We have a customer that leases imaging equipment to surgical hospitals. They want a mobile 3D X-ray C-arm with a separate viewing cart, so a surgeon can take a CT-like scan in theatre. The units move between rooms every day, and plenty of people haul, bump and hose-wipe them. Expect 120 a year. It's a premium product: picture quality and uptime matter more than the last bit of cost.

For a 3D scan the C has to sweep 190 degrees in 20 seconds or less, with the patient staying in the middle of the picture. It must also tip half a turn either way. I want at least 750 mm free between source and detector. The scan centre should start no higher than 1 m and rise at least 350 mm, with 150 mm of reach and 10 degrees of swing either way. Drapes and a navigation tracker add 2 kg. The detector (30 x 30 cm, 8.5 kg) and X-ray tube unit (19 kg) are already picked. Screens mount on VESA 100. It all runs from one 230 V, 16 A socket, 3,500 W at most.

Stand and cart must each pass a door 900 mm wide and 2.05 m high, and the stand must fit a lift car 2.4 m deep. Keep the pair under 600 kg. The stand mustn't tip on a 5 degree slope in any position. Blood and saline will drip on it, hands will be near it, and if the power fails staff must be able to free the patient. IEC 60601-1 applies. We're a sheet-metal and machining shop: no lathe here will swing a ring the size of the C, and this volume won't pay for injection moulds.

# The design

**Keeping the patient in the middle**

The scan sets the layout. If the orbit centre lies off the beam, the stand must shift the C during the sweep, and every error of lift and reach enters the picture. I make the C isocentric: beam, orbit axis and roll axis meet in one point, so a scan is one motor turning.

The price is a large ring. The tube unit, collimator and covers are 346 mm high. Hung inside a track of 635 mm inner radius, with the detector face 348 mm above centre, they would leave 635 - 346 + 348 = 637 mm, which is too little. So the track ends at -77 degrees and the tube sits beyond it in a cradle of 10 mm cheeks, partly outside the ring. The opening becomes 840 mm between grid and collimator cover, less about 1.5 mm at a laser window. The track spans about 225 degrees: 190 of travel, 26.4 for the roller blocks, and the rest for stops and buffers.

With tube head, detector and weights I estimate the C at 119 kg. An 18.5 kg steel weight inside the upper tip and another beyond the cradle balance it to about 30 N m, so it can be moved by hand with its brakes off.

**A track that no lathe here can turn**

Rollers running on bare aluminium would dent it, and a machined steel ring is beyond our lathes. The arc is a hollow 6061-T6 extrusion, 95 x 160 mm, stretch-formed soft and then aged. Its rim has four open seats from the one die. Each takes a 5 mm spring-steel wire, and a wedge roller then closes the lips on it. Eight bought 52 mm wedge rollers run between the wires, on studs with 1 mm of eccentric to take up what the die is off.

With the C rolled on its side they take 119 x 9.81 x 0.712 = 831 N m, carried across 0.128 m between contact lines by four rollers a side, or 1.6 kN each. Part way over, the C's weight also pries at the two roller blocks, and the worst roller sees about 2 kN before preload, which has still to be fixed. They are rated at 4.5 kN along their axis.

A geared rim would need cutting on the same missing machine. Instead a 25 mm AT3 belt lies on the rim, clamped at both ends, and works as a rack for a 50-tooth pulley. That gives 30:1 without a gearbox; a 10:1 reducer and a 400 W servo do the rest. The rated 300 N m is 417 N in the belt and 10 N m at the pulley. Balance error and the 2 kg payload need under 40 N m; the surplus withstands a 350 N push at the rim.

**Roll, reach and swivel**

The roll spindle is 42CrMo4, 80 mm outside and 50 mm inside, in two 32916 tapered bearings. The C's moment at the front bearing is 119 x 9.81 x 0.94 = 1.1 kN m, or 26 MPa in the spindle; the carriage sits close in front and adds little. A 52:17 gear pair and a 40:1 reducer turn it. The rated 140 N m asks 46 N m of a 60 N m reducer. The 280 N m peak asks 92, which the supplier must confirm for starts. The wheel is split and its halves are set against each other to remove play.

Cables wound round the joint would tear if someone turned the released C too far. A slip ring in the spindle's bore carries every lead instead. A hose along the arc would catch drapes, so a spring reel in the carriage lays a flat cable into the rim.

Reach is 200 mm on two size 25 profile rails with a 12 x 4 ball screw. Even if all 210 kg or so that the lift carries slid on a 5 degree slope, it would pull 180 N; the drive gives 450 N.

Swivel is by hand on a crossed-roller ring, locked by a lined band. An 80 N pull at 100 mm on the lever gives 8,000 / (0.2 x 12) = 3.3 kN in the M12 screw, which pushes on the band's end 70 mm from the axis. With 292 degrees of wrap and friction of 0.4, the band holds 3,300 x 0.87 x 0.07 = 200 N m in its weaker direction. On 5 degrees the C alone asks 135 N m. Carriage and arm add to that, so the margin is thin, and a wet lining would cut it. If the band slips, the C swings into whoever stands beside it, so an index plunger in the collar also locks the swivel without friction. Its 8 mm pin drops into one of five holes in the column cap, 7.5 degrees apart. At 200 N m it takes 2.2 kN, 4.75 mm out from its guide, which is 210 MPa in a hardened pin. Between the holes only the band holds, so on a slope the C is parked in one of the five steps. Nothing warns of a pin left out; a switch on it is still to be added.

**Lift and a leg that the tube can pass**

A telescopic column on top of the base would raise the scan centre. Mine slides down into the cabinet: a chromed C45 tube, 100 mm outside with a 68 mm bore, clamped to a plate on four size 25 blocks. At full reach the C puts 1.55 kN m into it, or 24 MPa at the 96 mm seat. Measured to the lift nut, the moment is 1.76 kN m; over 130 mm and two rails that is 6.8 kN a block. Even all 210 kg out there would give 42 MPa and 12 kN; such blocks bear some 30 kN. A self-locking Tr30 x 6 screw lifts about 2.1 kN, against 4.5 kN rated, with a safety nut below the working one. The centre travels from 910 to 1,310 mm.

At its lowest, the tube's corner sweeps a sphere of 855 mm radius round that centre. The front leg's crossbar stays 885 mm away even at full swivel. About 65 mm more leg would put it inside the sweep, so stability has to come from weight at the back. At full reach the C hangs 705 mm ahead of the castor stems, 823 N m. The other 300 kg balances that with its centre only 280 mm behind them. Six 4 kg plates and the 25 kg transformer sit low for this reason. With the whole stand on the front castors, just before it would tip, the 100 x 50 x 5 leg sees 4,120 N x 0.435 m, about 80 MPa.

The main wheels steer together by chain. Sprung rollers under the cabinet stop it tipping back and give 25 mm at a sill. Rubber blades push loose cables away from the tyres.

**What the shop does**

The base frame is laser-cut, sawn and welded S235. The mast plate is bolted in, not welded: its rail seats are milled in one set-up, and weld heat would pull them out of line. Precision parts are turned or milled from steel and aluminium. At 120 a year most covers are vacuum-formed 3 mm ABS V0, which asks for draft and rounded edges. Small awkward shapes are sintered in PA12. Servos, drives, generator, guides and screens are bought.

The frame comes first, then the lift, set parallel by its own nut, then electrics and cabinet. The cross arm is built on the bench. The arc is fed through the carriage rollers, and the near four are set for preload. The imaging chain goes on last and is aligned in wide holes. The belt is tightened through holes in the carriage cheeks once the covers are off.

**Spills, hands and power cuts**

The collimator cover is closed over the beam; both lower covers have foam seals, and the bottom one has two drains. Steel tongues guard the rollers. Axes run only while a key is held. A 24 V battery and a guarded button release the brakes of all four axes without mains. The lift stays where it is, because its screw locks itself. That could leave a patient pinned under the detector, so a folding crank hangs on the far side of the cabinet. While one hand holds the button, the other puts the crank through a 12 mm hole in the back panel into the lift motor's rear end. With friction of 0.15, raising 2.1 kN asks 6.5 N m at the screw. Through the 15:1 worm, at an efficiency of 0.6, that is 0.7 N m, or 9 N on the 80 mm arm. Fifteen turns give 6 mm, so 20 mm takes 50 turns, half a minute at 100 a minute. A spring pushes the crank out when it is let go, so the motor can't whirl it round. The button frees the C as well, and the 30 N m left in its balance could swing it onto the patient, so a second person holds it by a rail meanwhile. Before this ships, the lift's brake needs a button of its own.

**Check against the brief**

- Sweep: met, 190 degrees at 12 degrees/s, 16 s plus ramps, or 17 s of the 20 with 1 s for each.
- Half turn either way: met, 180 degrees each way.
- Opening (750 mm): met, about 838 mm at the windows.
- Height, reach, swing (1,000 mm at most, rise 350, then 150 and 10 degrees): met; 910 mm lowest, 400 mm rise, 200 mm, 15 degrees. Swivel has no encoder, so its angle isn't recorded.
- Payload of 2 kg: met; it adds 7 N m to the orbit.
- Supply: not shown; about 3.3 kW during a scan from one 230 V, 16 A inlet is only 6% under 3,500 W and leaves out the backup supply's charging, which must be held off and the draw measured.
- Screens: met, VESA 100.
- Door (900 x 2,050 mm): met; stand 820 mm wide (about 880 with the wheels turned) and 1,640 high, cart 700 wide and 1,829 high.
- Lift car (2,400 mm): met, 2,180 mm with reach drawn in.
- Mass: met by estimate, 540 of 600 kg; to be weighed.
- 5 degree slope: I estimate about 9 degrees before tipping; to be tested, with the swivel lock. First the sum has to be made with the C raised, out and swivelled, when it hangs about 480 mm outside the line from castor to main wheel.
- Patient release: to be tested; orbit, roll and reach move by hand, and the crank raises the lift 20 mm in about half a minute, with a second person holding the C.
- Spills, finger safety and IEC 60601-1: to be tested. For hose-wiping, the open air slots in both backs and in the cart's sides need splash baffles first.
- Picture quality and uptime: open; the C's flex over a sweep has to be worked out and calibrated out, and wires, belt and flat cable need a life test with bumps.
- Volume and tooling: met; no injection moulds and no large lathe. Some sheet rims still need deburring by hand.
- Price: not costed.

design.py (build123d, millimetres) builds the pieces and their assembly, and ends with product, the parts list, where each made piece names the folder of its shop programs. Its other words: bodies: what moves as one, the first standing still; joins: how the copies of a body hold; joints: a tree, each at 0 in the pose drawn; stops: copies that meet at the end of a range; couples: gears, screws, belts and cables; followers: pushed along until they touch; cables: drawn only; order: each copy with the way it comes from, and how far; show: about six seconds of the product at work; beside: lies by the product; slings: cloth or cord fast to two bodies; yearly: how many are made in a year; spec: the ratings, loads, sizes and flows of such a product; drives: what moves each axis; tools: tool points with their payload; unit: two parts of one bought reducer or screw; tolerances: datums, sizes and fits that matter, by piece. Part 1 of 6:

FILE: design.py
"""Mobile 3D C-arm with its viewing cart: lift, swivel, reach, roll and an isocentric orbit of 190 degrees."""
import functools
import math

from build123d import *


# Axes. The origin lies on the floor under the column; each link's pieces are built about that link's axis.
ROLL_HEIGHT, ISOCENTRE_X = 910, -1125
LIFT, SWIVEL, REACH, ROLL, ORBIT = 400, 15, 200, 180, (-58, 132)
BASE = Location()
ARM = Pos(0, 0, ROLL_HEIGHT)
ARC = Pos(ISOCENTRE_X, 0, ROLL_HEIGHT)
CART = Pos(735, -335, 0) * Rot(0, 0, -24)

# Covers
WALL, SKIRT, SEAM_GAP = 3, 12, 0.8  # formed wall; how far a form runs on past its trimmed rim; gap between two covers
FILM = 0.1  # room under a formed cover's rim, and under what is stuck or sealed on it
RIM_GAP = 1.2  # room at the rim of a cover that is screwed on by its crown
SCALE_T, TICK_W, TICK_DEPTH = 1, 0.6, 0.3

# Base frame
FLOOR_Z, FLOOR_X, FLOOR_HALF = (85, 97), (-185, 266), 260
TUBE_W, TUBE_H, TUBE_WALL, TUBE_R, BEAM_HALF, LEG_END = 100, 50, 5, 8, 292, -530
AXLE_Z = (147, 162)
NOSE_Z, NOSE_W, TONGUE_L, TONGUE_W = (122, 142), 44, 160, 82
PLUG_WELD_D, PLUG_WELD_AT, PLUG_WELD_PITCH = 20, (-420, 0), (40, 52)
MAST_X, MAST_REAR, MAST_TOP, MAST_HALF, CHEEK_T, MAST_SLOT = (121, 136), 228, 733, 105, 12, 24
MAST_FACE, MAST_PITCH, WELD_ROOM = 116, 64, 8  # the rails' seats are milled into this face
CAP_TOP, CAP_RECESS = 745, (24, 6.5)
WASHER_M6, WASHER_M8, SHIM = (6.4, 17, 3), (8.4, 23, 4), (8.4, 24, 1)  # hardened clamping washers, DIN 6340; what they clamp is slid into line under them
BALLAST_T, BALLAST_LAYERS, BALLAST_AT, BALLAST_BOLT = 20, 3, (60, 176), 105
RACK_Y, RACK_T = 121, 4

# Wheels, steering and brake pedal
WHEEL_AT, WHEEL_D, WHEEL_W = (-135, 371.5), 125, 66  # 78 chain pitches apart, so the keyed wheels run parallel
CASTOR_AT, CASTOR_D, CASTOR_TRAIL = (-620, 135), 90, 22
PUSHER_T, PUSHER_W, PUSHER_CLEAR = 3, 16, 3
FOOT_AT, FOOT_D, FOOT_TRAIL, FOOT_CLEAR, FOOT_TRAVEL = (67, 213), 32, 8, 4, 25
STEER_AT, STEER_D, HANDLE_Z, HANDLE_L = (205, -146), 16, (755, 769), 130
CHAIN_Z, CHAIN_R, CHAIN_W, HUB_Z, COLLAR_W, SET_SCREW_L, STEM_KEY, IDLER_THROW = (172, 178), 19, 8, 167.5, 12, 5, (5, 14), 2
PEDAL_AT, PEDAL_D, PEDAL_L, PEDAL_TILT, PEDAL_Y, PEDAL_HUB = (240, 112), 16, 176, 50, (280, 308), 28
PEDAL_BLOCK_Y, PEDAL_BLOCK, CRANK_T, CRANK_R, CRANK_PIN, CROSS_PIN = 215, (50, 15, 70), 12, 22, 10, 6
DETENT_R, DETENT_D, BALL_D, CABLE_PIN_R, CABLE_STOP_T = 45, 5.5, 8, 15, 8

# Cabinet
GUARD_X, GUARD_Z, GUARD_HALF, GUARD_R, GUARD_T, ARCH_R = (-227, -43), (76, 196), 410, 50, 2, 72
LEG_RIM, LEG_FRONT, LEG_ROOT, CROSSBAR_X, CROSSBAR_Z, CROSSBAR_HALF = 70, (-612, 142, 65), (-240, 190, 88), (-661, -579), (105, 145), 165
CABINET_X, CABINET_HALF, CABINET_R, CABINET_TOP, BACK_R, FRAME_T, FRONT_T = (-148, 363), 275, 86, (689, 697), 90, 4, 2
SEAM_X = CABINET_X[0] + CABINET_R
HOOD_AT, HOOD_TILT, HOOD_DEPTH = (102, 700), 30, 72
NAME_PLATE = (131, 471, 188, 71)
DECK_X, DECK_HALF, DECK_Z, DECK_SLOPE = (-133, 245), 180, (700, 748), 29
RAIL_Y, RAIL_TOP, RAIL_END, RAIL_GRIP, RAIL_RETURN = (260, 272), 753, 400, 30, 168
HOLDER_AT, HOOK_AT, PLUG_AT, KEY_AT, FAN_AT, STOP_AT, STUD_Z = (-5, 628), (0, 320), (-198, 375), (-198, 462), (0, 440), (-13, 135), 224
RELEASE_AT, FOOT_SOCKET_AT, FOOT_SWITCH_AT, FOOT_SWITCH, FOOT_SOCKET_D = (-155, 462), (90, 400), (170, 470), (230, 130), 16
LAMP_TOP, LAMP_NOSE, LAMP_BOTTOM, LAMP_HALF = 680, (-198, 628, 612), 577, 55

# Size 25 profile rails and blocks, M6 at 60 mm pitch and 35 x 35
GUIDE_Y, GUIDE_W, GUIDE_H, GUIDE_PITCH, BLOCK_L, BLOCK_W, BLOCK_H, BLOCK_HOLES = 66, 23, 18, 60, 83, 48, 33, 35
SEAT_W = GUIDE_W + 0.1  # a rail lies against one shoulder of its milled seat
BUFFER_D, BUFFER_H = 20, 10
SOCKET_D, SOCKET_L = 17, 12  # a motor's keyed socket for power, brake and encoder
PRESS = 0.02  # interference of bearing rings and gears
SEAT_6001, JOURNAL_6001 = 28 - PRESS, 12.008  # the journal is k5
FLOATING_6001 = 28.02  # H7: the lift screw's top bearing slides in its seat

# Lift
COLUMN_D, COLUMN_BORE, COLUMN_SEAT, COLUMN_TOP, COLUMN_FLAT = 100, 68, 96, 790, 47.4
COLUMN_RECESS = (69, 5)  # bored for the cap's pilot in the chucking that faces the top
SLIDE_X, SLIDE_Z, SLIDE_HALF, YOKE_H, YOKE_BOLT = (68, 88), (107, 323), 92, 50, 66
LIFT_RAIL_Z, LIFT_BLOCK_Z, YOKE_Z = (108, 728), (152, 282), (144, 286)  # the yokes' screws leave each end of the slide plain for its switch
SWITCH_PITCH, SWITCH_NUT = 1, (13, 3)  # inductive switch M8 x 1, IEC 60947-5-2, with its lock nut
SCREW_X, SCREW_D, SCREW_LEAD, NUT_Z, NUT_FLANGE, WEAR_GAP, GEARBOX_TOP, GEARBOX_FOOT = 186, 30, 6, 263, 12, 1.5, 198, 8  # Tr30 x 6
WORM_AT, CRANK_HEX, CRANK_HOLE = (38, 165), 6, 12  # the motor's rear end takes a hand crank; its hole has room for the gearmotor's setting, but not for a finger

# Swivel
RING_Z, RING_D, RING_SPLIT, RING_BORE, RING_INNER_PCD, RING_OUTER_PCD = (804, 826), 180, 140, 100, 116, 164
CAP_D, CAP_BORE, CAP_PCD, PILOT_H, SADDLE_BORE = 185, 60, 84, 2, 84
COLLAR_Z, COLLAR_R, COLLAR_LUG, COLLAR_BOLTS = 788, 101, -118, (117, 170)
STOP_Z, STOP_D, STOP_L, NOTCH_R, STOP_PAD = 797, 12, 40, 76, (12, 13, 6)
INDEX_Z, INDEX_D, INDEX_NOSE, INDEX_STEP, INDEX_HOLE = 798, 16, 94, 7.5, (8.1, 86)  # index plunger with a pin of 8; its holes' diameter, and the radius of their floors, clear of the ring's screws
BRAKE_Z, BRAKE_R, BRAKE_ENDS, LUG_X, LUG_Y = (807, 817), (92, 95), (34, 326), 80, (54, 72)
LOCK_AT, LOCK_BOSS, LOCK_HUB, LOCK_L, LOCK_D, LOCK_TURN = (70, 812), -104, (-130, -108), 120, 12, 120
LOCK_RESERVE, LOCK_STOP_R, LOCK_STOP, LOCK_SLOT = 20, 11, (6, 20), (6.2, 5)  # the lever stops 20 degrees under level, clear of the keypad
ADJUSTER_D, ADJUSTER_L, DOG = 8, 35, (5.5, 4)  # ISO 4028

# Cross arm, about the roll axis
ARM_FRONT, ARM_Z, ARM_HALF, ARM_SPLIT = -201, (-79, 93), 101, 7
ARM_SEAM = [(262, ARM_SPLIT, 30), (334, 52), (356, 23)]
SADDLE_X, SADDLE_Z, SADDLE_HALF, REACH_BLOCK_X = (-81, 93), (-84, -68), 90, (-51.5, 63.5)
WAY_X, WAY_R, BELLOWS_Z, BELLOWS_HALF, FOLDS = (-98, 309), 6.5, (-79, -69), 85, 14
ANGLE_X, ANGLE_Y, ANGLE_Z, SHOULDER_H = (-103, 308), (52.5, 78, 92), (-35, -23, 66), 2
REACH_RAIL_X, REACH_Y, REACH_LEAD, BRIDGE_X, NUT_HEAD_X = (-92, 308), -22, 4, (202, 212), (-26, -8)
REACH_HEAD, REACH_BEARING = 24, (26, 16)  # the motor's head holds the screw's fixed bearing, a pair 7000
REACH_FOOT_X, LOOP_X, LOOP_Z = (65, 93), (45, 185), (-56, 32)  # the harness rolls in a loop between two lacing bars
DIP_X, DIP_Z = (171, 142), 12  # from the arm's bar it dips under the roll motor
ARM_HANDLE_X, ARM_HANDLE_Z, ARM_HANDLE_Y, ARM_HANDLE_R = (220, 430), (-29, -5), (102, 112), 20
REACH_SCALE = (8, -58, 208, 21)

# Roll
ROLL_RING_X, ROLL_RING_D = (-217, -203), 165
HOUSING_X, HOUSING_D, HOUSING_PCD, HOUSING_PILOT, BULKHEAD_X = (-201, -123), 148, 132, 118, (-123, -103)
SPINDLE_D, SPINDLE_BORE, BEARING_D, BEARING_W, BEARING_X = 80, 50, 110, 20, (-197, -143)  # bearings 32916
FLANGE_X, FLANGE_D, FLANGE_PCD, SEAL_D, GEAR_SEAT = (-235, -219), 140, 116, (90, 110), 70
MODULE, GEAR_TEETH, PINION_TEETH, GEAR_X, MOTOR_PLATE_X, BACKLASH = 2, 52, 17, (-101, -69), (-62, -52), 0.05
SPLIT_PCD, ROLL_SHAFT_D, ROLL_GEARBOX_D, ROLL_MOTOR_PCD, NEEDLE, NEEDLE_SEAT = 85, 16, 70, 56, (12, 18, 12), 17.97  # needle bearing HK 1212; its seat is R7, as for light metal
SLIP_RING_D, SLIP_RING_END, SLIP_FLANGE, SLIP_SHAFT_D, SLIP_SHAFT_END, SLIP_FLATS, SLIP_BEARING = 48, -110, (78, 50, 3), 28, -48, 24, (42, 8)

# Carriage, about the isocentre
CARRIAGE_HALF, CARRIAGE_R, CARRIAGE_REAR, WHITE_R, BORDER_STEP = 86, 735, 906, 770, 0.5
CARRIAGE_OUTLINE = [(650, -232, 16), (738, -251, 22), (885, -83, 20), (950, -83, 16), (950, 38, 16), (784, 230, 20), (650, 226, 16)]
CHEEK_Y, HUB_X, HUB_HALF, ROLLER_BLOCK = (73, 83), (870, 890), 74, (5.2, 13.2, 765)
ROLLER_ANGLES, ROLLER_Y, ROLLER_R, ROLLER_D, ROLLER_W, ROLLER_LAND = (6.5, 10.9), 41, 712, 52, 20, 6
STUD_D, STUD_SEAT, STUD_NUT_R, STUD_NUT_ROOM, ECCENTRIC = 20, 10, 752, 27, 1
PULLEY_X, PULLEY_D, IDLER_AT, IDLER_D, BELT_THROW, MOTOR_TILT = 766, 48, (739, 43), 30, 3, 69
BELT_W, BELT_T, BELT_BACK, BELT_PITCH = 25, 2, 0.8, 3  # AT3
REEL_X, REEL_D, REEL_Y, REEL_LEAD, FLAT_Y, FLAT_T, REEL_RING_D = 802, 132, -28, (714.5, -25), (-57, -29), 3.5, 56

# Arc and imaging chain, about the isocentre
ARC_R, ARC_HALF, ARC_ENDS, ARC_TIP_Z, TIP_CAP_T = (635, 730), 80, (-77, 149), 381, 6
CHANNEL_R, CHANNEL_Y, RIB_R, RIB_T, HOLLOW_R, HOLLOW_SIDE, HOLLOW_HALF = 695, (14, 60), 719, 10, (644, 687), 62, 70.2
WIRE_D, WIRE_SEAT_D, WIRE_LIP, WIRE_FLARE, WIRE_ENDS = 5, 5.02, 1.5, 0.2, {704: (-76.9, 144.6), 720: (-74.2, 147.8)}
PORT_R, PORT_Y, TAPE_Y, TAPE_T, OVERRUN, STOP_Y = (646, 687), 71, (-27, -17), 1.5, 0.5, 37
GRAB_R, GRAB_Y, GRAB_D, GRAB_SPAN, GRAB_ANGLES, POST_W, POST_R = 720, 124, 20, 31, (126, 54, -50), 20, 691
ARC_SCALE_R, ARC_SCALE_ENDS = (713, 729.5), (-75, 135)
ANCHOR_ANGLES, ANCHOR_Z, ANCHOR_TEETH, ANCHOR_H, CLAMP_T = (-73.9, 144.4), (-32, 36), 14, 4, 5
LID_ENDS, PLUG_SPOTS, GROMMET_SPOT, TIP_SCREW = (124, 138), (82.5, 97.5), -73.5, (-524, 405)
TRIM_ENDS, TRIM_T, TRIM_HALF = (101, 143.5), 40, 60
PEDESTAL_HALF, PEDESTAL_T, SADDLE_T, SADDLE_SPAN = (165, 76), 4, 8, 28
DETECTOR_SIZE, DETECTOR_Z, TRAY_T, GRID = (400, 480), (348, 426), 8, 320
BAND_HALF, BAND_R, BAND_Y, CRADLE_Y, CRADLE_R, CRADLE_T = 168, (607, 717), 120, (94, 104), (630, 704), 20
TUB_SIZE, TUB_Z, COLLIMATOR_Z, COLLIMATOR_HALF, TUBE_HEAD_TOP = (296, 186), (-838, -693), (-611, -492), (138, 131, 116), -615
UPPER_SEAL, LOWER_SEAL, SEAL_SQUEEZE, SEAL_INNER, DRAIN_X, DRAIN_D = (129, 139, 6), (142, 150, 4), 1.5, 84, 125, 5  # half lengths inside and outside, and thickness
COLLIMATOR_BODY, STARTER_T, STARTER_HALF, STARTER_Z = (78, 66), 42, 75, (-600, -534)
STUB_R, STUB_HALF, STUB_L, STUB_TILT = (620, 706), 93, 98, 26

# Viewing cart, about the middle of its front on the floor
CART_HALF, CART_DEPTH, CART_Z, CART_T, CART_R = 241, 430, (224, 1016), 1.5, 14
CART_BASE_HALF, CART_BASE_Y, CART_BASE_Z, CART_PLATE_T, PLINTH_HALF, PLINTH_T = 293, (-50, 480), (128, 169), 10, 232, 2
CART_CASTOR_X, CART_CASTOR_Y, CART_WHEEL_D = 246, (-5, 435), 105
CART_TRAIL = 35  # the wheels trail their stem, on the pedal's side
CART_TOP, CART_WELL, SHELF_Z, SHELF_T = 1085, 48, (224, 660, 1012), 4
BAY_Z, BAY_FRAME, BAY_OPENING, BAY_DEPTH, BAY_DROP = 783, (387, 194), (346, 150), 110, 13  # the bay's floor lies under the frame's edge
DRAWER_HALF, DRAWER_Z, PRINTER_HALF, PRINTER_Y, PRINTER_H, PRINTER_RISE = 61, (707, 761), 67, (112, 292), 76, 40
POST_SIZE, POST_Y, POST_TOP, POST_ENTRY, VESA, CART_BUTTON_AT = (70, 50), 375, 1803, 620, 100, (95, 957)
OUTLET_AT, INLET_AT, BREAKER_AT, CART_FANS = (-150, 300), (150, 300), (90, 300), [(-130, 570), (130, 570)]
VENT_Y, VENT_Z, VENT_SIZE = 270, [300 + 18 * k for k in range(10)], (160, 5)
OUTLET_FLANGE, OUTLET_HOLES, OUTLET_CUT, OUTLET_FACE = (93, 43, 4), (83, 32), (60, 35), 24  # size 10 B, EN 175301-801
MONITOR, MONITOR_Z, TOUCHSCREEN, TOUCHSCREEN_Z, BEZELS = (700, 420, 60), 1593, (335, 200, 35), 1145, (22, 8)

X, Y, Z = Vector(1, 0, 0), Vector(0, 1, 0), Vector(0, 0, 1)
ADD, CUT, KEEP = Mode.ADD, Mode.SUBTRACT, Mode.INTERSECT
BOTH = (-1, 1)
TURNED_ROUND = [Location(), Rot(0, 0, 180)]
STANDING = (Align.CENTER, Align.CENTER, Align.MIN)
ORBIT_AXIS = Axis((0, 0, 0), (0, -1, 0))


# ---------------------------------------------------------------- sketch planes and features
def level(z):
    return Plane.XY.offset(z)


def side(y):
    """Sketch in x and z."""
    return Plane.XZ.offset(-y)


def cross(x):
    """Sketch in y and z."""
    return Plane.YZ.offset(x)


def polar(r, angle, y=0):
    """A point in the arc's plane; angles run from +x toward +z."""
    return Vector(r * math.cos(math.radians(angle)), y, r * math.sin(math.radians(angle)))


def radial(angle):
    """Sketch in radius and y, across the arc."""
    return Plane((0, 0, 0), x_dir=polar(1, angle), z_dir=polar(1, angle + 90))


def ring_of(pcd, count, start=0):
    return [(pcd / 2 * math.cos(a), pcd / 2 * math.sin(a)) for a in (math.radians(start + 360 * k / count) for k in range(count))]


def span(pair):
    return pair[1] - pair[0]


def middle(pair):
    return (pair[0] + pair[1]) / 2


def across(half):
    return -half, half


def both_halves(corners):
    """An outline that is symmetric about its first axis, from the corners on one side."""
    return [*corners, *((c[0], -c[1], *c[2:]) for c in reversed(corners))]


def outline(plane, corners):
    """A sketch through corners (u, v), or (u, v, radius) where they are rounded."""
    with BuildSketch(plane) as sketch:
        Polygon(*(c[:2] for c in corners), align=None)
        for u, v, radius in (c for c in corners if len(c) == 3 and c[2]):
            fillet(sketch.vertices().sort_by_distance((u, v, 0))[0], radius)
    return sketch.sketch


def panel(plane, us, vs, radius=0):
    return outline(plane, [(us[0], vs[0], radius), (us[1], vs[0], radius), (us[1], vs[1], radius), (us[0], vs[1], radius)])


def slot(plane, centre, length, width, angle=0):
    with BuildSketch(plane) as sketch:
        with Locations(centre):
            SlotOverall(length, width, rotation=angle)
    return sketch.sketch


def pad(sketch, way, mode=ADD):
    extrude(sketch, amount=way.length, dir=way, mode=mode)


def block(xs, ys, zs, mode=ADD):
    with Locations((middle(xs), middle(ys), middle(zs))):
        Box(abs(span(xs)), abs(span(ys)), abs(span(zs)), mode=mode)


def rod(start, way, d, mode=ADD):
    with Locations(Plane(start, z_dir=way)):
        Cylinder(d / 2, way.length, align=STANDING, mode=mode)


def bore(start, way, d):
    rod(start, way, d, CUT)


def hex_socket(mouth, way, flats):
    with BuildSketch(Plane(mouth, z_dir=way)) as section:
        RegularPolygon(flats / 2, 6, major_radius=False)
    pad(section.sketch, way, CUT)


def turned(corners, axis=Axis.Z, mode=ADD):
    """Revolve corners (radius, place along the axis)."""
    out = X if axis.direction == Z else Z
    revolve(outline(Plane(axis.position, x_dir=out, z_dir=out.cross(axis.direction)), corners), axis, mode=mode)


def curved(corners, ends, mode=ADD):
    """Revolve corners (radius, y) about the orbit axis between two angles."""
    revolve(outline(radial(ends[0]), corners), ORBIT_AXIS, span(ends), mode=mode)


def band(radii, ys, ends, mode=ADD):
    curved([(radii[0], ys[0]), (radii[1], ys[0]), (radii[1], ys[1]), (radii[0], ys[1])], ends, mode)


def hollow_section(plane, us, vs, wall, radius, length):
    pad(panel(plane, us, vs, radius), plane.z_dir * length)
    pad(panel(plane, (us[0] + wall, us[1] - wall), (vs[0] + wall, vs[1] - wall), radius - wall), plane.z_dir * length, CUT)


def flange(corner, inward, up, along, width, t):
    """Fold a flange from a sheet's edge, with an inner radius of one thickness and a relief at each end. corner: where the outer faces meet."""
    plane, way = Plane(corner, x_dir=inward, z_dir=inward.cross(up)), along.normalized()
    pad(panel(plane, (-1, 2 * t), (0, t)), along, CUT)
    for start in (Vector(corner) - way * 1.5 * t, Vector(corner) + along):
        pad(panel(Plane(start, x_dir=inward, z_dir=plane.z_dir), (-1, 3 * t), (0, t)), way * 1.5 * t, CUT)
    pad(outline(plane, [(3 * t, 0), (3 * t, t), (t, t, t), (t, width), (0, width), (0, 0, 2 * t)]), along)


def drawn(rim, corners, depth, draft, edge, inset=0):
    """A formed cover's outside, or with an inset its room: an outline drawn up from its rim with draft, and rounded at the crown."""
    with BuildPart() as form:
        with BuildSketch(rim.offset(-SKIRT - inset)):
            add(outline(Plane.XY, corners))
            offset(amount=(SKIRT + inset) * math.tan(math.radians(draft)) - inset)
        extrude(amount=depth + SKIRT, taper=draft)
        fillet(form.faces().sort_by(Axis(rim.origin, rim.z_dir))[-1].edges(), edge - inset)
    return form.part


def sloped(rim, foot, crown, depth, radius, inset=0):
    """The same with four flat walls, from a rectangle (u0, u1, half width) at the rim to one at the crown."""
    low, high = -SKIRT - inset, depth - inset
    under, over = ([a + (b - a) * z / depth + way * inset * math.hypot(1, (b - a) / depth) for a, b, way in zip(foot, crown, (1, -1, -1))] for z in (low, high))
    with BuildPart() as form:
        pad(outline(Plane(rim.origin - rim.y_dir * under[2], x_dir=rim.x_dir, z_dir=-rim.y_dir),
                    [(under[0], low), (under[1], low), (over[1], high), (over[0], high)]), rim.y_dir * 2 * under[2])
        pad(outline(Plane(rim.origin + rim.x_dir * under[0], x_dir=rim.y_dir, z_dir=rim.x_dir),
                    [(-under[2], low), (under[2], low), (over[2], high), (-over[2], high)]), rim.x_dir * (under[1] - under[0]), KEEP)
        fillet(form.edges() - form.faces().sort_by(Axis(rim.origin, rim.z_dir))[0].edges(), radius - inset)
    return form.part


def shell(rim, form, gap=FILM):
    """The wall of a form, trimmed at the rim."""
    add(form())
    add(form(WALL), mode=CUT)
    split(bisect_by=rim.offset(gap))


def ticks(spots, length):
    """Engrave a tick from each place along its x; every other one is shorter."""
    for spots_, long in ((spots[::2], length), (spots[1::2], 0.6 * length)):
        with Locations(*spots_):
            Box(long, TICK_W, TICK_DEPTH, align=(Align.MIN, Align.CENTER, Align.MAX), mode=CUT)


def mirrored(piece):
    with BuildPart() as other:
        add(piece)
        mirror(about=Plane.XZ, mode=Mode.REPLACE)
    return other.part


def place(origin, z, x=None):
    return Location(Plane(origin, x_dir=x, z_dir=z))


# ---------------------------------------------------------------- screws
CAP, FLUSH, BUTTON = "ISO4762", "ISO10642", "ISO7380"
PITCH = {3: 0.5, 4: 0.7, 5: 0.8, 6: 1.0, 8: 1.25, 10: 1.5, 12: 1.75}
CLEARANCE = {3: 3.4, 4: 4.5, 5: 5.5, 6: 6.6, 8: 9, 10: 11}
COUNTERBORE = {4: 8.5, 5: 10.5, 6: 11.5, 8: 14.5, 10: 17.5}
HEAD = {CAP: {3: 5.5, 4: 7, 5: 8.5, 6: 10, 8: 13, 10: 16}, BUTTON: {4: 7.6, 5: 9.5, 6: 10.5, 8: 14}}
SCREWS = {}


@functools.cache
def make_screw(kind, d, length):
    top = {CAP: d, BUTTON: 0.55 * d, FLUSH: 0}[kind]
    with BuildPart() as screw:
        if kind == FLUSH:
            turned([(0, 0), (1.12 * d, 0), (d / 2, -0.62 * d), (d / 2, -length), (0, -length)])
        else:
            r = HEAD[kind][d] / 2
            crown = [(r, 0.9 * top), (0.9 * r, top)] if kind == CAP else [(r, 0.15 * top), (0.85 * r, 0.55 * top), (0.45 * r, top)]
            turned([(0, top), *reversed(crown), (r, 0), (d / 2, 0), (d / 2, -length), (0, -length)])
        with BuildSketch(level(top)):
            RegularPolygon((0.4 if kind == CAP else 0.3) * d, 6, major_radius=False)
        extrude(amount=-0.4 * d, mode=CUT)
    return screw.part


class Screws:
    """A set of like screws. seats: (point under the head, way out); grip: what they clamp; sunk: depth of the counterbore; wide: a hole with room to adjust."""

    def __init__(self, name, frame, kind, d, length, grip, seats, sunk=0, finish=None, tapped=None, wide=None):
        self.name, self.frame, self.kind, self.d, self.length, self.grip, self.sunk, self.finish = name, frame, kind, d, length, grip, sunk, finish
        self.tapped, self.wide = tapped or length - grip + 3 * PITCH[d], wide or CLEARANCE[d]
        self.seats = [place(point, way) for point, way in seats]
        SCREWS[name] = self

    def copies(self):
        return [self.frame * seat * make_screw(self.kind, self.d, self.length) for seat in self.seats]

    @functools.cached_property
    def hole(self):
        r, end = self.wide / 2, -self.grip - self.tapped
        mouth = [(0, 0), (1.12 * self.d, 0), (r, r - 1.12 * self.d)] if self.kind == FLUSH else [(0, 0), (r, 0)]
        if self.sunk:
            mouth = [(0, self.sunk), (COUNTERBORE[self.d] / 2, self.sunk), (COUNTERBORE[self.d] / 2, 0), (r, 0)]
        with BuildPart() as hole:
            turned([*mouth, (r, -self.grip), (self.d / 2, -self.grip), (self.d / 2, end), (0, end)])
        return hole.part


def holes_for(*sets, into=Location()):
    """Clearance holes, counterbores and tapped holes of these screws; into: the piece's place in their frame."""
    for screws in sets:
        add([into.inverse() * seat * screws.hole for seat in screws.seats], mode=CUT)


def toward(way, points):
    return [(point, way) for point in points]


def each_side(y, points):
    """Seats at (x, z) on both sides, facing out."""
    return [((x, s * y, z), Y * s) for s in BOTH for x, z in points]


def square_of(a, b, centre=(0, 0)):
    return [(centre[0] + u * a / 2, centre[1] + v * b / 2) for u in BOTH for v in BOTH]


WHITE, DARK, ORANGE, GREY, SLATE = "#f4f4f2 paint", "#3d3f40 paint", "#e0741f paint", "#b9bbbd paint", "#66696b paint"


# ---------------------------------------------------------------- base frame, wheels and steering
BALLAST_TOP = FLOOR_Z[1] + BALLAST_LAYERS * BALLAST_T
IDLER_SPOTS = [(WHEEL_AT[0] + 2 * CHAIN_R, STEER_AT[1] + s * 2 * CHAIN_R) for s in BOTH]
LIFT_RAIL_HOLES = [10 + k * GUIDE_PITCH for k in range(11)]
SWITCH_Z, SWITCH_X = (SLIDE_Z[0] + 10, SLIDE_Z[1] + LIFT - 10), SLIDE_X[1] + 1  # the slide covers each over its last 10 mm
SWITCH_SPOTS = [(MAST_FACE, s * 35, z) for s in BOTH for z in SWITCH_Z]  # the far pair takes the switches, and all four clamp the plate for milling
LEG_SPACER_X, CRANK_Y = -212, PEDAL_BLOCK_Y - PEDAL_BLOCK[1] / 2 - 0.5 - CRANK_T / 2
PEDAL_BLOCK_TOP, PEDAL_BOLT, CABLE_PIN_ANGLE = FLOOR_Z[1] + PEDAL_BLOCK[2], 16, 180 - PEDAL_TILT / 2
BOWDEN_AT = (PEDAL_AT[0] - CABLE_PIN_R + 1, CRANK_Y - CRANK_T)

WHEEL_SCREWS = Screws("Wheel screw", BASE, CAP, 6, 25, 15, toward(Z, [(WHEEL_AT[0] + u, s * WHEEL_AT[1] + v, AXLE_Z[1]) for s in BOTH for u, v in ring_of(46, 4, 45)]), tapped=12)
CHAIN_IDLER_SCREWS = Screws("Chain idler screw", BASE, CAP, 8, 30, 20, toward(Z, [(x + IDLER_THROW, y, AXLE_Z[1] + 20) for x, y in IDLER_SPOTS]), tapped=15)
BALLAST_BOLTS = Screws("Ballast bolt", BASE, CAP, 10, 75, 64, toward(Z, [(BALLAST_AT[0] + s * BALLAST_BOLT, -BALLAST_AT[1] - 20, BALLAST_TOP + 4) for s in BOTH]))
TRANSFORMER_BOLTS = Screws("Transformer bolt", BASE, CAP, 10, 75, 64, toward(Z, [(BALLAST_AT[0] + s * BALLAST_BOLT, BALLAST_AT[1] + 20, BALLAST_TOP + 4) for s in BOTH]))
PEDAL_BLOCK_SCREWS = Screws("Pedal block screw", BASE, CAP, 8, 90, PEDAL_BLOCK[2] + CABLE_STOP_T, toward(Z, [(PEDAL_AT[0] + u * PEDAL_BOLT, s * PEDAL_BLOCK_Y, PEDAL_BLOCK_TOP + CABLE_STOP_T) for s in BOTH for u in BOTH]))
LIFT_RAIL_SCREWS = Screws("Lift rail screw", BASE, CAP, 6, 20, 9, toward(-X, [(MAST_X[0] - 9, s * GUIDE_Y, LIFT_RAIL_Z[0] + z) for s in BOTH for z in LIFT_RAIL_HOLES]), tapped=15)
MAST_SCREWS = Screws("Mast screw", BASE, FLUSH, 10, 30, CHEEK_T, each_side(MAST_HALF + CHEEK_T, [(middle((MAST_FACE, MAST_X[1])), FLOOR_Z[1] + MAST_PITCH * (k + 0.5)) for k in range(10)]))
# The lift screw is set parallel to the rails by its own nut: gearmotor shimmed and tightened with the slide down, mast cap with the slide up; each has 2.5 mm of room all round
GEARBOX_GRIP = SHIM[2] + GEARBOX_FOOT + WASHER_M8[2]
GEARBOX_SCREWS = Screws("Lift gearmotor screw", BASE, CAP, 8, 25, GEARBOX_GRIP, toward(Z, [(x, y, FLOOR_Z[1] + GEARBOX_GRIP) for x, y in square_of(50, 160, (SCREW_X - 8, 0))]), wide=13)
THRUST_SCREWS = Screws("Thrust bearing screw", BASE, CAP, 6, 25, 14, toward(Z, [(x, y, GEARBOX_TOP + 14) for x, y in square_of(52, 52, (SCREW_X, 0))]))
MAST_CAP_GRIP = CAP_TOP - CAP_RECESS[1] + WASHER_M6[2] - MAST_TOP
MAST_CAP_SCREWS = Screws("Mast cap screw", BASE, BUTTON, 6, 20, MAST_CAP_GRIP, toward(Z, [(x, s * (MAST_HALF + CHEEK_T / 2), MAST_TOP + MAST_CAP_GRIP) for s in BOTH for x in (150, 210)]), wide=11)
RACK_SCREWS = Screws("Rack screw", BASE, FLUSH, 4, 12, RACK_T, each_side(RACK_Y, square_of(54, 400, (189, 435))), tapped=12)
FRAME_SCREWS = Screws("Side frame screw", BASE, CAP, 6, 12, FRAME_T, toward(Z, [(x, s * 244, FLOOR_Z[1] + FRAME_T) for s in BOTH for x in (-45, 130, 195)]), tapped=12)
GUARD_SCREWS = Screws("Guard screw", BASE, FLUSH, 3, 12, 3, each_side(GUARD_HALF, [(WHEEL_AT[0] + u * 38, middle(AXLE_Z)) for u in BOTH]), finish=DARK)
LEG_SCREWS = Screws("Leg cover screw", BASE, FLUSH, 3, 10, WALL, toward(Z, [(CASTOR_AT[0], -95, CROSSBAR_Z[1]), (CASTOR_AT[0], 95, CROSSBAR_Z[1]), (LEG_SPACER_X, 0, LEG_ROOT[1])]), finish=DARK)


def make_floor_plate():
    with BuildPart() as plate:
        pad(panel(level(FLOOR_Z[0]), FLOOR_X, across(FLOOR_HALF), 6), Z * span(FLOOR_Z))
        holes_for(BALLAST_BOLTS, TRANSFORMER_BOLTS, PEDAL_BLOCK_SCREWS, GEARBOX_SCREWS, FRAME_SCREWS)
        bore((*STEER_AT, FLOOR_Z[0]), Z * span(FLOOR_Z), STEER_D + 2)
        bore((middle(SLIDE_X), 0, FLOOR_Z[0]), Z * span(FLOOR_Z), 6)
        for s in BOTH:
            bore((FOOT_AT[0], s * FOOT_AT[1], FLOOR_Z[0]), Z * span(FLOOR_Z), 12)
    return plate.part


def make_cross_beam():
    with BuildPart() as beam:
        hollow_section(side(BEAM_HALF), (FLOOR_X[0], FLOOR_X[0] + TUBE_W), (FLOOR_Z[1], AXLE_Z[0]), TUBE_WALL, TUBE_R, 2 * BEAM_HALF)
    return beam.part


def make_leg():
    with BuildPart() as leg:
        hollow_section(cross(LEG_END), across(TUBE_W / 2), (FLOOR_Z[1], AXLE_Z[0]), TUBE_WALL, TUBE_R, FLOOR_X[0] - LEG_END)
        bore((LEG_SPACER_X, 0, AXLE_Z[0]), -Z * TUBE_WALL, 3)
        for x, y in square_of(*PLUG_WELD_PITCH, PLUG_WELD_AT):
            bore((x, y, AXLE_Z[0]), -Z * TUBE_WALL, PLUG_WELD_D)
    return leg.part


def make_nose_plate():  # its tongue lies under the leg's top wall, welded across the mouth and through four holes
    front, rear, half = CASTOR_AT[0] - NOSE_W / 2, CASTOR_AT[0] + NOSE_W / 2, CASTOR_AT[1] + 11
    with BuildPart() as plate:
        tongue = [(LEG_END + TONGUE_L, TONGUE_W / 2, 10), (LEG_END, TONGUE_W / 2), (LEG_END, TUBE_W / 2)]
        pad(outline(level(NOSE_Z[0]), both_halves([*tongue, (rear, TUBE_W / 2, 10), (rear, half, 12), (front, half, 12)])), Z * span(NOSE_Z))
        for s in BOTH:
            bore((CASTOR_AT[0], s * CASTOR_AT[1], NOSE_Z[0]), Z * span(NOSE_Z), 12)
        holes_for(LEG_SCREWS)
    return plate.part


def make_axle_plate():
    with BuildPart() as plate:
        pad(panel(level(AXLE_Z[0]), (FLOOR_X[0], FLOOR_X[0] + TUBE_W), across(GUARD_HALF - 3), 4), Z * span(AXLE_Z))
        for s in BOTH:
            bore((WHEEL_AT[0], s * WHEEL_AT[1], AXLE_Z[0]), Z * span(AXLE_Z), 22)
        holes_for(WHEEL_SCREWS, CHAIN_IDLER_SCREWS, GUARD_SCREWS)
    return plate.part


def make_mast_cheek():
    front = FLOOR_X[0] + TUBE_W
    with BuildPart() as cheek:
        pad(outline(side(MAST_HALF), [(front, FLOOR_Z[1]), (MAST_REAR, FLOOR_Z[1]), (MAST_REAR, MAST_TOP), (110, MAST_TOP), (110, 280, 60), (-50, AXLE_Z[1], 40), (front, AXLE_Z[1])]), Y * CHEEK_T)
        holes_for(MAST_SCREWS, MAST_CAP_SCREWS, RACK_SCREWS)
        bore((190, MAST_HALF, 400), Y * CHEEK_T, 40)
        for x, _, z in (seat.position for seat in UNIT_SCREWS.seats if MAST_X[1] < seat.position.X < MAST_REAR):  # room for the tips of the screws in the rack
            bore((x, MAST_HALF, z), Y * CHEEK_T, 7)
    return cheek.part


def mast_plate_blank(stock=0):
    half, low, top = MAST_HALF + stock, FLOOR_Z[1], MAST_TOP - 1
    right = [(MAST_HALF - WELD_ROOM, low), (half, low + WELD_ROOM + stock), (half, top), (MAST_SLOT, top), (MAST_SLOT, NUT_Z - 15, 10)]
    with BuildPart() as plate:
        pad(outline(cross(MAST_FACE), [*right, *((-y, *rest) for y, *rest in reversed(right))]), X * (MAST_X[1] - MAST_FACE))
        for spot in SWITCH_SPOTS:
            bore(spot, X * (MAST_X[1] - MAST_FACE), 8)
    return plate.part


def make_mast_plate():  # both edges and the rails' seats are cut in one set-up; it is bolted between the cheeks, and no weld touches it
    with BuildPart() as plate:
        add(mast_plate_blank())
        for s in BOTH:
            block((MAST_FACE, MAST_X[0]), (s * GUIDE_Y - SEAT_W / 2, s * GUIDE_Y + SEAT_W / 2), (FLOOR_Z[1], MAST_TOP), CUT)
        holes_for(LIFT_RAIL_SCREWS, MAST_SCREWS)
    return plate.part


def make_ballast():
    with BuildPart() as plate:
        pad(panel(Plane.XY, across(120), across(54), 10), Z * BALLAST_T)
        for s in BOTH:
            bore((s * BALLAST_BOLT, 20, 0), Z * BALLAST_T, CLEARANCE[10])
    return plate.part


def twin_wheel(d, width, gap):
    """Two wheels on one axle along y."""
    r, half = d / 2, width / 2
    with BuildPart() as wheels:
        turned([(0, -half), (0.3 * r, -half), (0.32 * r, 1 - half), (r, 1 - half, 5), (r, -gap / 2, 4), (8, -gap / 2),
                (8, gap / 2), (r, gap / 2, 4), (r, half - 1, 5), (0.32 * r, half - 1), (0.3 * r, half), (0, half)], Axis.Y)
    return wheels.part


def make_cable_pusher(d):  # a soft blade that sweeps cables aside and folds back at a sill
    with BuildPart() as blade:
        block((0.38 * d - PUSHER_T / 2, 0.38 * d + PUSHER_T / 2), across(PUSHER_W / 2), (PUSHER_CLEAR, 0.42 * d))
    return blade.part


def wheel_fork(d, trail, top, stem, keyed=False):
    """The fork between twin wheels, with a slot for each cable pusher; nothing rigid stands out beyond the tyres. The swivel axis is z."""
    r = d / 2
    with BuildPart() as fork:
        rod((trail, -9, r), Y * 18, d - 8)
        block((-20, max(20, trail)), across(9), (r, top))
        rod((0, 0, d + 3), Z * (top - d - 3), 46)
        rod((0, 0, top), Z * stem, STEER_D)
        if keyed:
            block((-STEER_D / 2 - 2, 0), across(STEM_KEY[0] / 2), (CHAIN_Z[1] - STEM_KEY[1], CHAIN_Z[1]))
        add([Pos(trail, 0) * turn * make_cable_pusher(d) for turn in TURNED_ROUND], mode=CUT)
        bore((trail, -9, r), Y * 18, 16.1)
    return fork.part


def make_wheel_head():
    with BuildPart() as head:
        rod((0, 0, AXLE_Z[0] - 13), Z * 13, 58)
        bore((0, 0, AXLE_Z[0] - 13), Z * 13, 16.1)
        holes_for(WHEEL_SCREWS, into=Pos(*WHEEL_AT))
    return head.part


def make_castor_head():
    with BuildPart() as head:
        turned([(8.05, NOSE_Z[0] - 20), (20, NOSE_Z[0] - 20), (20, NOSE_Z[0]), (6, NOSE_Z[0]), (6, NOSE_Z[0] + 17), (0, NOSE_Z[0] + 17), (0, NOSE_Z[0] - 5), (8.05, NOSE_Z[0] - 5)])
    return head.part


FOOT_AXLE_Z = FOOT_CLEAR + FOOT_D / 2
FOOT_SLEEVE_Z = FOOT_AXLE_Z + 8 + FOOT_TRAVEL


def make_tip_foot():  # the sleeve of a sprung castor, which gives way to sills and ramps and goes solid when the cabinet tips back
    low, top = FOOT_SLEEVE_Z, FLOOR_Z[0]
    with BuildPart() as foot:
        turned([(6.05, low), (10, low), (10, top - 10), (19, top - 6), (19, top), (6, top), (6, FLOOR_Z[1] - 1), (0, FLOOR_Z[1] - 1),
                (0, low + 5 + FOOT_TRAVEL), (8.05, low + 5 + FOOT_TRAVEL), (8.05, low + 3), (6.05, low + 3)])
    return foot.part


def make_foot_roller():  # plunger and twin rollers as one
    with BuildPart() as roller:
        turned([(0, FOOT_AXLE_Z - 6), (9, FOOT_AXLE_Z - 6), (9, FOOT_AXLE_Z + 8), (6, FOOT_AXLE_Z + 8), (6, FOOT_SLEEVE_Z + 3), (8, FOOT_SLEEVE_Z + 3), (8, FOOT_SLEEVE_Z + 5), (0, FOOT_SLEEVE_Z + 5)])
        r = FOOT_D / 2
        turned([(0, -20), (r, -20, 3), (r, -11, 2), (5, -11), (5, 11), (r, 11, 2), (r, 20, 3), (0, 20)], Axis((0, FOOT_TRAIL, FOOT_AXLE_Z), X))
    return roller.part


def make_sprocket(keyed):  # teeth inside the chain
    low = 2 * HUB_Z - CHAIN_Z[0]
    with BuildPart() as sprocket:
        turned([(STEER_D / 2, low), (13, low), (13, CHAIN_Z[0]), (CHAIN_R - CHAIN_W / 2, CHAIN_Z[0]), (CHAIN_R - CHAIN_W / 2, CHAIN_Z[1]), (STEER_D / 2, CHAIN_Z[1])])
        if keyed:
            bore((0, 0, HUB_Z), X * CHAIN_R, 5)
            block((-STEER_D / 2 - 2.3, 0), across(STEM_KEY[0] / 2 + 0.02), (low, CHAIN_Z[1]), CUT)  # keyway DIN 6885
        else:
            bore((0, -CHAIN_R, HUB_Z), Y * 2 * CHAIN_R, 5)
    return sprocket.part


def make_chain_idler():  # turned about its screw, it tightens the chain and sets the handle straight
    r = CHAIN_R - CHAIN_W / 2 - 0.1
    with BuildPart() as idler:
        turned([(0, AXLE_Z[1]), (9, AXLE_Z[1]), (9, CHAIN_Z[0] - 2), (r, CHAIN_Z[0] - 2), (r, CHAIN_Z[1] + 2), (9, CHAIN_Z[1] + 2), (9, AXLE_Z[1] + 20), (0, AXLE_Z[1] + 20)])
        bore((IDLER_THROW, 0, AXLE_Z[1]), Z * 20, 8.2)
    return idler.part


def make_chain():
    with BuildPart() as chain:
        for off, mode in ((CHAIN_W / 2, ADD), (-CHAIN_W / 2, CUT)):
            r, (x, y), (u, v) = CHAIN_R + off, WHEEL_AT, STEER_AT
            pad(slot(level(CHAIN_Z[0]), (x, 0), 2 * (y + r), 2 * r, 90), Z * span(CHAIN_Z), mode)
            pad(outline(level(CHAIN_Z[0]), [(x, v - 3 * CHAIN_R), (x + r, v - 3 * CHAIN_R), (x + r, v - r, CHAIN_R - off), (u, v - r),
                                            (u, v + r), (x + r, v + r, CHAIN_R - off), (x + r, v + 3 * CHAIN_R), (x, v + 3 * CHAIN_R)]), Z * span(CHAIN_Z), mode)
            rod((u, v, CHAIN_Z[0]), Z * span(CHAIN_Z), 2 * r, mode)
    return chain.part


def shaft_blank(d, ends, axis):
    with BuildPart() as shaft:
        turned([(0, ends[0]), (d / 2 - 0.8, ends[0]), (d / 2, ends[0] + 0.8), (d / 2, ends[1] - 0.8), (d / 2 - 0.8, ends[1]), (0, ends[1])], axis)
    return shaft.part


STEER_SHAFT_Z = (FLOOR_Z[0], HANDLE_Z[1] - 1)


def make_steering_shaft():
    with BuildPart() as shaft:
        add(shaft_blank(STEER_D, STEER_SHAFT_Z, Axis.Z))
        for z in (HUB_Z, middle(HANDLE_Z)):
            bore((0, -STEER_D, z), Y * 2 * STEER_D, 5)
    return shaft.part


def make_steering_handle():
    with BuildPart() as handle:
        pad(slot(level(HANDLE_Z[0]), (HANDLE_L / 2 - 7.5, 0), HANDLE_L + 15, 30), Z * span(HANDLE_Z))
        rod((0, 0, CAP_TOP + 1), Z * (HANDLE_Z[0] - CAP_TOP - 1), 30)
        bore((0, 0, CAP_TOP), Z * 30, STEER_D + 0.02)
        bore((0, -15, middle(HANDLE_Z)), Y * 30, 5)
    return handle.part


def make_flanged_bush():
    with BuildPart() as bush:
        turned([(STEER_D / 2 + 0.04, -11), (STEER_D / 2 + 1.05, -11), (STEER_D / 2 + 1.05, 0), (12, 0), (12, 1), (STEER_D / 2 + 0.04, 1)])
    return bush.part


def washer(bore_d, d, length, start=0):
    with BuildPart() as ring:
        rod((0, 0, start), Z * length, d)
        bore((0, 0, start), Z * length, bore_d)
    return ring.part


def make_shaft_collar():  # DIN 705 A 16
    with BuildPart() as collar:
        add(washer(STEER_D, 28, COLLAR_W))
        bore((0, 0, COLLAR_W / 2), X * STEER_D, 6)
    return collar.part


def pin(d, length):
    with BuildPart() as dowel:
        rod((0, 0, 0), Z * length, d)
        chamfer(dowel.edges().filter_by(GeomType.CIRCLE), d / 10)
    return dowel.part


def make_set_screw(d, length):
    with BuildPart() as screw:
        turned([(0, 0), (d / 2, 0), (d / 2, 0.6 - length), (d / 2 - 0.6, -length), (0, -length)])
        with BuildSketch():
            RegularPolygon(d / 4, 6, major_radius=False)
        extrude(amount=-0.6 * d, mode=CUT)
    return screw.part


def make_nut(d, flats, height):
    with BuildPart() as nut:
        with BuildSketch():
            RegularPolygon(flats / 2, 6, major_radius=False)
            Circle(d / 2, mode=CUT)
        extrude(amount=height)
    return nut.part


def make_pedal_shaft():
    with BuildPart() as shaft:
        add(shaft_blank(PEDAL_D, across(PEDAL_Y[1]), Axis.Y))
        for s in BOTH:
            for y, angle in ((middle(PEDAL_Y), 90 - PEDAL_TILT), (CRANK_Y, CRANK_PIN)):
                bore(polar(-PEDAL_D, angle, s * y), polar(2 * PEDAL_D, angle), CROSS_PIN)
    return shaft.part


def make_pedal():
    with BuildPart() as pedal:
        with BuildSketch(side(span(PEDAL_Y) / 2)) as profile:
            SlotOverall(PEDAL_L, 9)
            Circle(PEDAL_HUB / 2)
            fillet([v for v in profile.vertices() if abs(v.X) < PEDAL_HUB / 2 and abs(v.Y) > 1], 8)
            Circle(PEDAL_D / 2 + 0.01, mode=CUT)
        extrude(amount=span(PEDAL_Y))
        bore((0, 0, -PEDAL_HUB / 2), Z * PEDAL_HUB, CROSS_PIN)
    return pedal.part


def make_pedal_block():
    (width, t, height), axis = PEDAL_BLOCK, PEDAL_AT[1] - FLOOR_Z[1]
    with BuildPart() as bearing:
        pad(panel(Plane.XY, across(width / 2), across(t / 2)), Z * height)
        bore((0, -t / 2, axis), Y * t, PEDAL_D + 0.1)
        bore((0, -t / 2, axis + DETENT_R), Y * t, 12)
        for u in BOTH:
            bore((u * PEDAL_BOLT, 0, 0), Z * height, CLEARANCE[8])
    return bearing.part

def make_cable_stop():  # it holds the brake cable's sheath over the crank
    half, wide, x, y = PEDAL_BOLT + 12, 12, BOWDEN_AT[0] - PEDAL_AT[0], BOWDEN_AT[1] - PEDAL_BLOCK_Y
    with BuildPart() as plate:
        pad(outline(level(-CABLE_STOP_T / 2), [(-half, y - 10, 4), (x + 11, y - 10, 4), (half, -wide, 4), (half, wide, 4), (-half, wide, 4)]), Z * CABLE_STOP_T)
        for spot, d in (((x, y), 6), ((-PEDAL_BOLT, 0), CLEARANCE[8]), ((PEDAL_BOLT, 0), CLEARANCE[8])):
            bore((*spot, -CABLE_STOP_T / 2), Z * CABLE_STOP_T, d)
    return plate.part


def make_cable_adjuster():
    with BuildPart() as adjuster:
        turned([(1.7, -CABLE_STOP_T), (3, -CABLE_STOP_T), (3, 0), (5, 0), (5, 3), (4, 3), (4, 14), (1.7, 14)])
    return adjuster.part


def make_brake_crank():  # its pin draws a brake cable, its lugs meet the floor plate, and a ball drops into either hole of its sector
    lug, back, detents = 4, -CRANK_T / 2, (90 - PEDAL_TILT, 90)
    dip = math.degrees(math.asin((PEDAL_AT[1] - FLOOR_Z[1] - lug) / CRANK_R))
    ends = (-dip, 180 + dip - PEDAL_TILT)
    with BuildPart() as crank:
        band((0, CRANK_R + lug), across(CRANK_T / 2), ends)
        band((0, DETENT_R + 7), across(CRANK_T / 2), (detents[0] - 10, detents[1] + 10))
        rod((0, back, 0), Y * CRANK_T, PEDAL_HUB)
        rod(polar(CABLE_PIN_R, CABLE_PIN_ANGLE, back), Y * CRANK_T, 14)
        for angle in ends:
            rod(polar(CRANK_R, angle, back), Y * CRANK_T, 2 * lug)
        bore((0, back, 0), Y * CRANK_T, PEDAL_D + 0.02)
        bore(polar(-PEDAL_HUB, CRANK_PIN), polar(2 * PEDAL_HUB, CRANK_PIN), CROSS_PIN)
        bore(polar(CABLE_PIN_R, CABLE_PIN_ANGLE, back), Y * CRANK_T, CROSS_PIN)
        for angle in detents:
            bore(polar(DETENT_R, angle, back), Y * CRANK_T, DETENT_D)
    return crank.part


def make_plunger_body():
    with BuildPart() as plunger:
        rod((0, 0, 0), -Z * 22, 12)
        bore((0, 0, 0), -Z * 9, BALL_D + 0.1)
    return plunger.part


def make_plunger_ball():
    with BuildPart() as ball:
        with Locations((0, 0, 0.5 - math.sqrt(BALL_D ** 2 - DETENT_D ** 2) / 2)):
            Sphere(BALL_D / 2)
    return ball.part


# ---------------------------------------------------------------- cabinet covers and fittings
BACK_X = CABINET_X[1] - FRAME_T
BACK_CENTRE = (CABINET_X[1] - BACK_R, FLOOR_Z[0] + BACK_R)
PANEL_SPOTS = [(272, 480), (262, 235)]
HOLDER_SPOTS = [(HOLDER_AT[0], HOLDER_AT[1] + s * 12) for s in BOTH]
HOOK_SPOTS = [(HOOK_AT[0], HOOK_AT[1] + s * 28) for s in BOTH]
STANDOFF_SPOTS, STANDOFF_L = PANEL_SPOTS + HOLDER_SPOTS + HOOK_SPOTS, CABINET_HALF - WALL - FLOOR_HALF + FRAME_T
HOOD_RIM = Plane((HOOD_AT[0], 0, HOOD_AT[1]), x_dir=polar(1, -HOOD_TILT), z_dir=polar(1, 90 - HOOD_TILT))
LAMP_SLOPE = Vector(LAMP_NOSE[0] - CABINET_X[0], 0, LAMP_NOSE[1] - LAMP_TOP)
LAMP_FACE = Plane(Vector(CABINET_X[0], 0, LAMP_TOP) + LAMP_SLOPE / 2, x_dir=LAMP_SLOPE, z_dir=Y.cross(LAMP_SLOPE))
KEYPAD_AT, KEYPAD_SIZE, ON_DECK = (125, 142), (110, 44), DECK_Z[1] + FILM
HAND_LEAD_Z, LAMP_LEAD_Z, BUSH_D, FRONT_LIP_HALF = 548, 622, 15, 165
WIPER_LIP_T, WIPER_SQUEEZE = 1.5, 0.3
WIPER_Z = (ON_DECK + WIPER_LIP_T, ON_DECK + WIPER_LIP_T + 4)
KEYPAD_LEADS = [(KEYPAD_AT[0] - 35, s * KEYPAD_AT[1]) for s in BOTH]

BACK_SCREWS = Screws("Back panel screw", BASE, BUTTON, 4, 8, FRAME_T, toward(X, [(CABINET_X[1], y, z) for y, z in square_of(488, 290, (0, 365))]), finish=DARK)
TOP_SCREWS = Screws("Cabinet top screw", BASE, FLUSH, 4, 12, span(CABINET_TOP), toward(Z, [(x, s * 244, CABINET_TOP[1]) for s in BOTH for x in (-12, 38, 88)]))
RAIL_SCREWS = Screws("Deck rail screw", BASE, FLUSH, 5, 25, span(CABINET_TOP), toward(-Z, [(x, s * middle(RAIL_Y), CABINET_TOP[0]) for s in BOTH for x in (-48, 0, 48)]))
FRONT_SCREWS = Screws("Front cover screw", BASE, BUTTON, 4, 10, FRONT_T, toward(Z, [(CABINET_X[0] + 34, y, CABINET_TOP[1] + FRONT_T) for y in (-130, 0, 130)]), tapped=8)
HOOD_SCREWS = Screws("Hood screw", BASE, BUTTON, 4, 8, WALL, toward(Z, [(128, s * 168, HOOD_AT[1]) for s in BOTH]) + toward(X, [(CABINET_X[1] + WALL, s * 170, 572) for s in BOTH]), finish=WHITE)
PANEL_SCREWS = Screws("Side panel screw", BASE, FLUSH, 3, 10, WALL, each_side(CABINET_HALF, PANEL_SPOTS), finish=WHITE)
FITTING_SCREWS = Screws("Fitting screw", BASE, FLUSH, 3, 12, WALL + 4, each_side(CABINET_HALF + 4, HOLDER_SPOTS + HOOK_SPOTS))
WIPER_SCREWS = Screws("Wiper screw", BASE, FLUSH, 4, 20, WIPER_Z[1] - CAP_TOP, toward(Z, [(x, y, WIPER_Z[1]) for x, y in ring_of(120, 4, 45)]), tapped=12)
DECK_SCREWS = Screws("Deck screw", BASE, FLUSH, 3, 10, WALL, toward(Z, [(205, s * 60, DECK_Z[1]) for s in BOTH]), finish=WHITE, tapped=12)
LAMP_SCREWS = Screws("Lamp screw", BASE, BUTTON, 4, 8, FRONT_T, toward(X, [(CABINET_X[0] + FRONT_T, s * (LAMP_HALF - 7), LAMP_LEAD_Z) for s in BOTH]))
PLUG_SCREWS = Screws("Connector screw", BASE, BUTTON, 4, 8, 4, toward(X, [(CABINET_X[1] + 4, y, z) for y, z in square_of(56, 90, PLUG_AT)]))
FAN_HOLES = square_of(105, 105)
FAN_SCREWS = Screws("Fan screw", BASE, BUTTON, 4, 12, FRAME_T, toward(X, [(CABINET_X[1], FAN_AT[0] + y, FAN_AT[1] + z) for y, z in FAN_HOLES]), finish=DARK)


def guard_profile(plane, inset=0):
    (x0, x1), (z0, z1), r = GUARD_X, GUARD_Z, GUARD_R - inset
    return outline(plane, [(x0 + inset, z0), (x1 - inset, z0), (x1 - inset, z1 - inset, r), (x0 + inset, z1 - inset, r)])


def make_wheel_guard():
    half, leg = GUARD_HALF - 3, LEG_ROOT[2] + 1
    with BuildPart() as guard:
        pad(guard_profile(side(-half)), Y * 2 * half)
        pad(guard_profile(side(-half), GUARD_T), Y * 2 * half, CUT)
        front, wide = CABINET_X[0] - 1, CABINET_HALF + 1
        pad(outline(level(GUARD_Z[0]), both_halves([(0, wide), (front, wide, CABINET_R + 1)])), Z * span(GUARD_Z), CUT)
        bend = Vector(GUARD_X[0] + GUARD_R, 0, GUARD_Z[1] - GUARD_R)
        notch = bend + polar(2 * GUARD_R, 111)
        pad(outline(side(-leg), [(bend.X, bend.Z), (notch.X, notch.Z), (GUARD_X[0] - 9, notch.Z), (GUARD_X[0] - 9, 0), (bend.X, 0)]), Y * 2 * leg, CUT)
    return guard.part


def make_guard_end():
    with BuildPart() as end:
        pad(guard_profile(side(0)), Y * 3)
        bore((WHEEL_AT[0], 0, WHEEL_D / 2), Y * 3, 2 * ARCH_R)
        holes_for(GUARD_SCREWS, into=Pos(0, GUARD_HALF - 3))
    return end.part


def leg_form(inset=0):
    """The crossbar and the tapered leg."""
    (x0, z0, w0), (x1, z1, w1), low, end = LEG_FRONT, LEG_ROOT, LEG_RIM - SKIRT - inset, GUARD_X[0] + 60 - inset
    with BuildPart() as form:
        with BuildSketch(level(low)):
            add(outline(Plane.XY, both_halves([(end, w1 - inset), (x0 - 14, w0 - inset)])))
        extrude(amount=z1 - low, taper=1.5)
        pad(outline(side(-w1), [(x0 - 14, low), (end, low), (end, z1 - inset), (x1, z1 - inset), (x0 - 14, z0 - inset)]), Y * 2 * w1, KEEP)
        fillet([e for e in form.edges() if e.bounding_box().min.Z > z0 - 25 and e.bounding_box().size.X > 5], 9 - inset)
        add(drawn(level(LEG_RIM), both_halves([(CROSSBAR_X[1] + 1, CROSSBAR_HALF + 1, 22), (CROSSBAR_X[0] - 1, CROSSBAR_HALF + 1, 22)]), CROSSBAR_Z[1] - LEG_RIM, 2, 16, inset))
    return form.part


LEG_COVER_END = GUARD_X[0] + 34


def make_leg_cover():
    relief = [(CROSSBAR_X[0] - 9, CROSSBAR_Z[0]), (-562, CROSSBAR_Z[0], 30), (-536, LEG_RIM - 1), (CROSSBAR_X[0] - 9, LEG_RIM - 1)]
    with BuildPart() as cover:
        shell(level(LEG_RIM), leg_form)
        split(bisect_by=cross(LEG_COVER_END), keep=Keep.BOTTOM)
        pad(outline(side(-200), relief), Y * 400, CUT)
        holes_for(LEG_SCREWS)
    return cover.part


SPACERS = {3: (5.5, 5, 9), 5: (8, 8, 10)}  # thread: flats, stud, tapped depth


def make_spacer(length, d=3):  # hexagon spacer, stud below
    flats, stud, depth = SPACERS[d]
    with BuildPart() as spacer:
        with BuildSketch():
            RegularPolygon(flats / 2, 6, major_radius=False)
        extrude(amount=length)
        rod((0, 0, 0), -Z * stud, d)
        bore((0, 0, length), -Z * depth, d)
    return spacer.part


def make_side_frame():
    (cx, cz), t, out = BACK_CENTRE, FRAME_T, FLOOR_HALF
    with BuildPart() as frame:
        pad(outline(side(out), [(SEAM_X - 10, FLOOR_Z[1]), (cx - 4, FLOOR_Z[1]), (cx - 4, FLOOR_Z[0] + t + 0.5), (BACK_X, FLOOR_Z[0] + t + 0.5, BACK_R - t),
                                (BACK_X, 562), (128, CABINET_TOP[0]), (SEAM_X - 10, CABINET_TOP[0])]), -Y * t)
        pad(outline(side(out), [(16, 180, 20), (230, 180, 20), (230, 560, 20), (130, 652, 20), (30, 652, 8), (30, 520, 8), (-46, 520, 8), (-46, 364, 8), (16, 364, 8)]), -Y * t, CUT)
        for spot in (seat.position for seat in UNIT_SCREWS.seats):  # a driver reaches every screw of the racks through the window or a hole
            if spot.X > 230 or spot.X > 180 and spot.Z > 590 or spot.X < 30 and spot.Z > 520:
                bore((spot.X, out, spot.Z), -Y * t, 9)
        flange((-60, out, FLOOR_Z[1]), Z, -Y, X * 272, 26, t)
        flange((-25, out, CABINET_TOP[0]), -Z, -Y, X * 125, 26, t)
        flange((BACK_X, out, 200), -X, -Y, Z * 330, 26, t)
        holes_for(FRAME_SCREWS, TOP_SCREWS, BACK_SCREWS)
        for x, z in STANDOFF_SPOTS:
            bore((x, out, z), -Y * t, 4.2)
        bore((PEDAL_AT[0], out, PEDAL_AT[1]), -Y * t, PEDAL_D + 3)
        bore((HOLDER_AT[0], out, HAND_LEAD_Z), -Y * t, BUSH_D)
    return frame.part
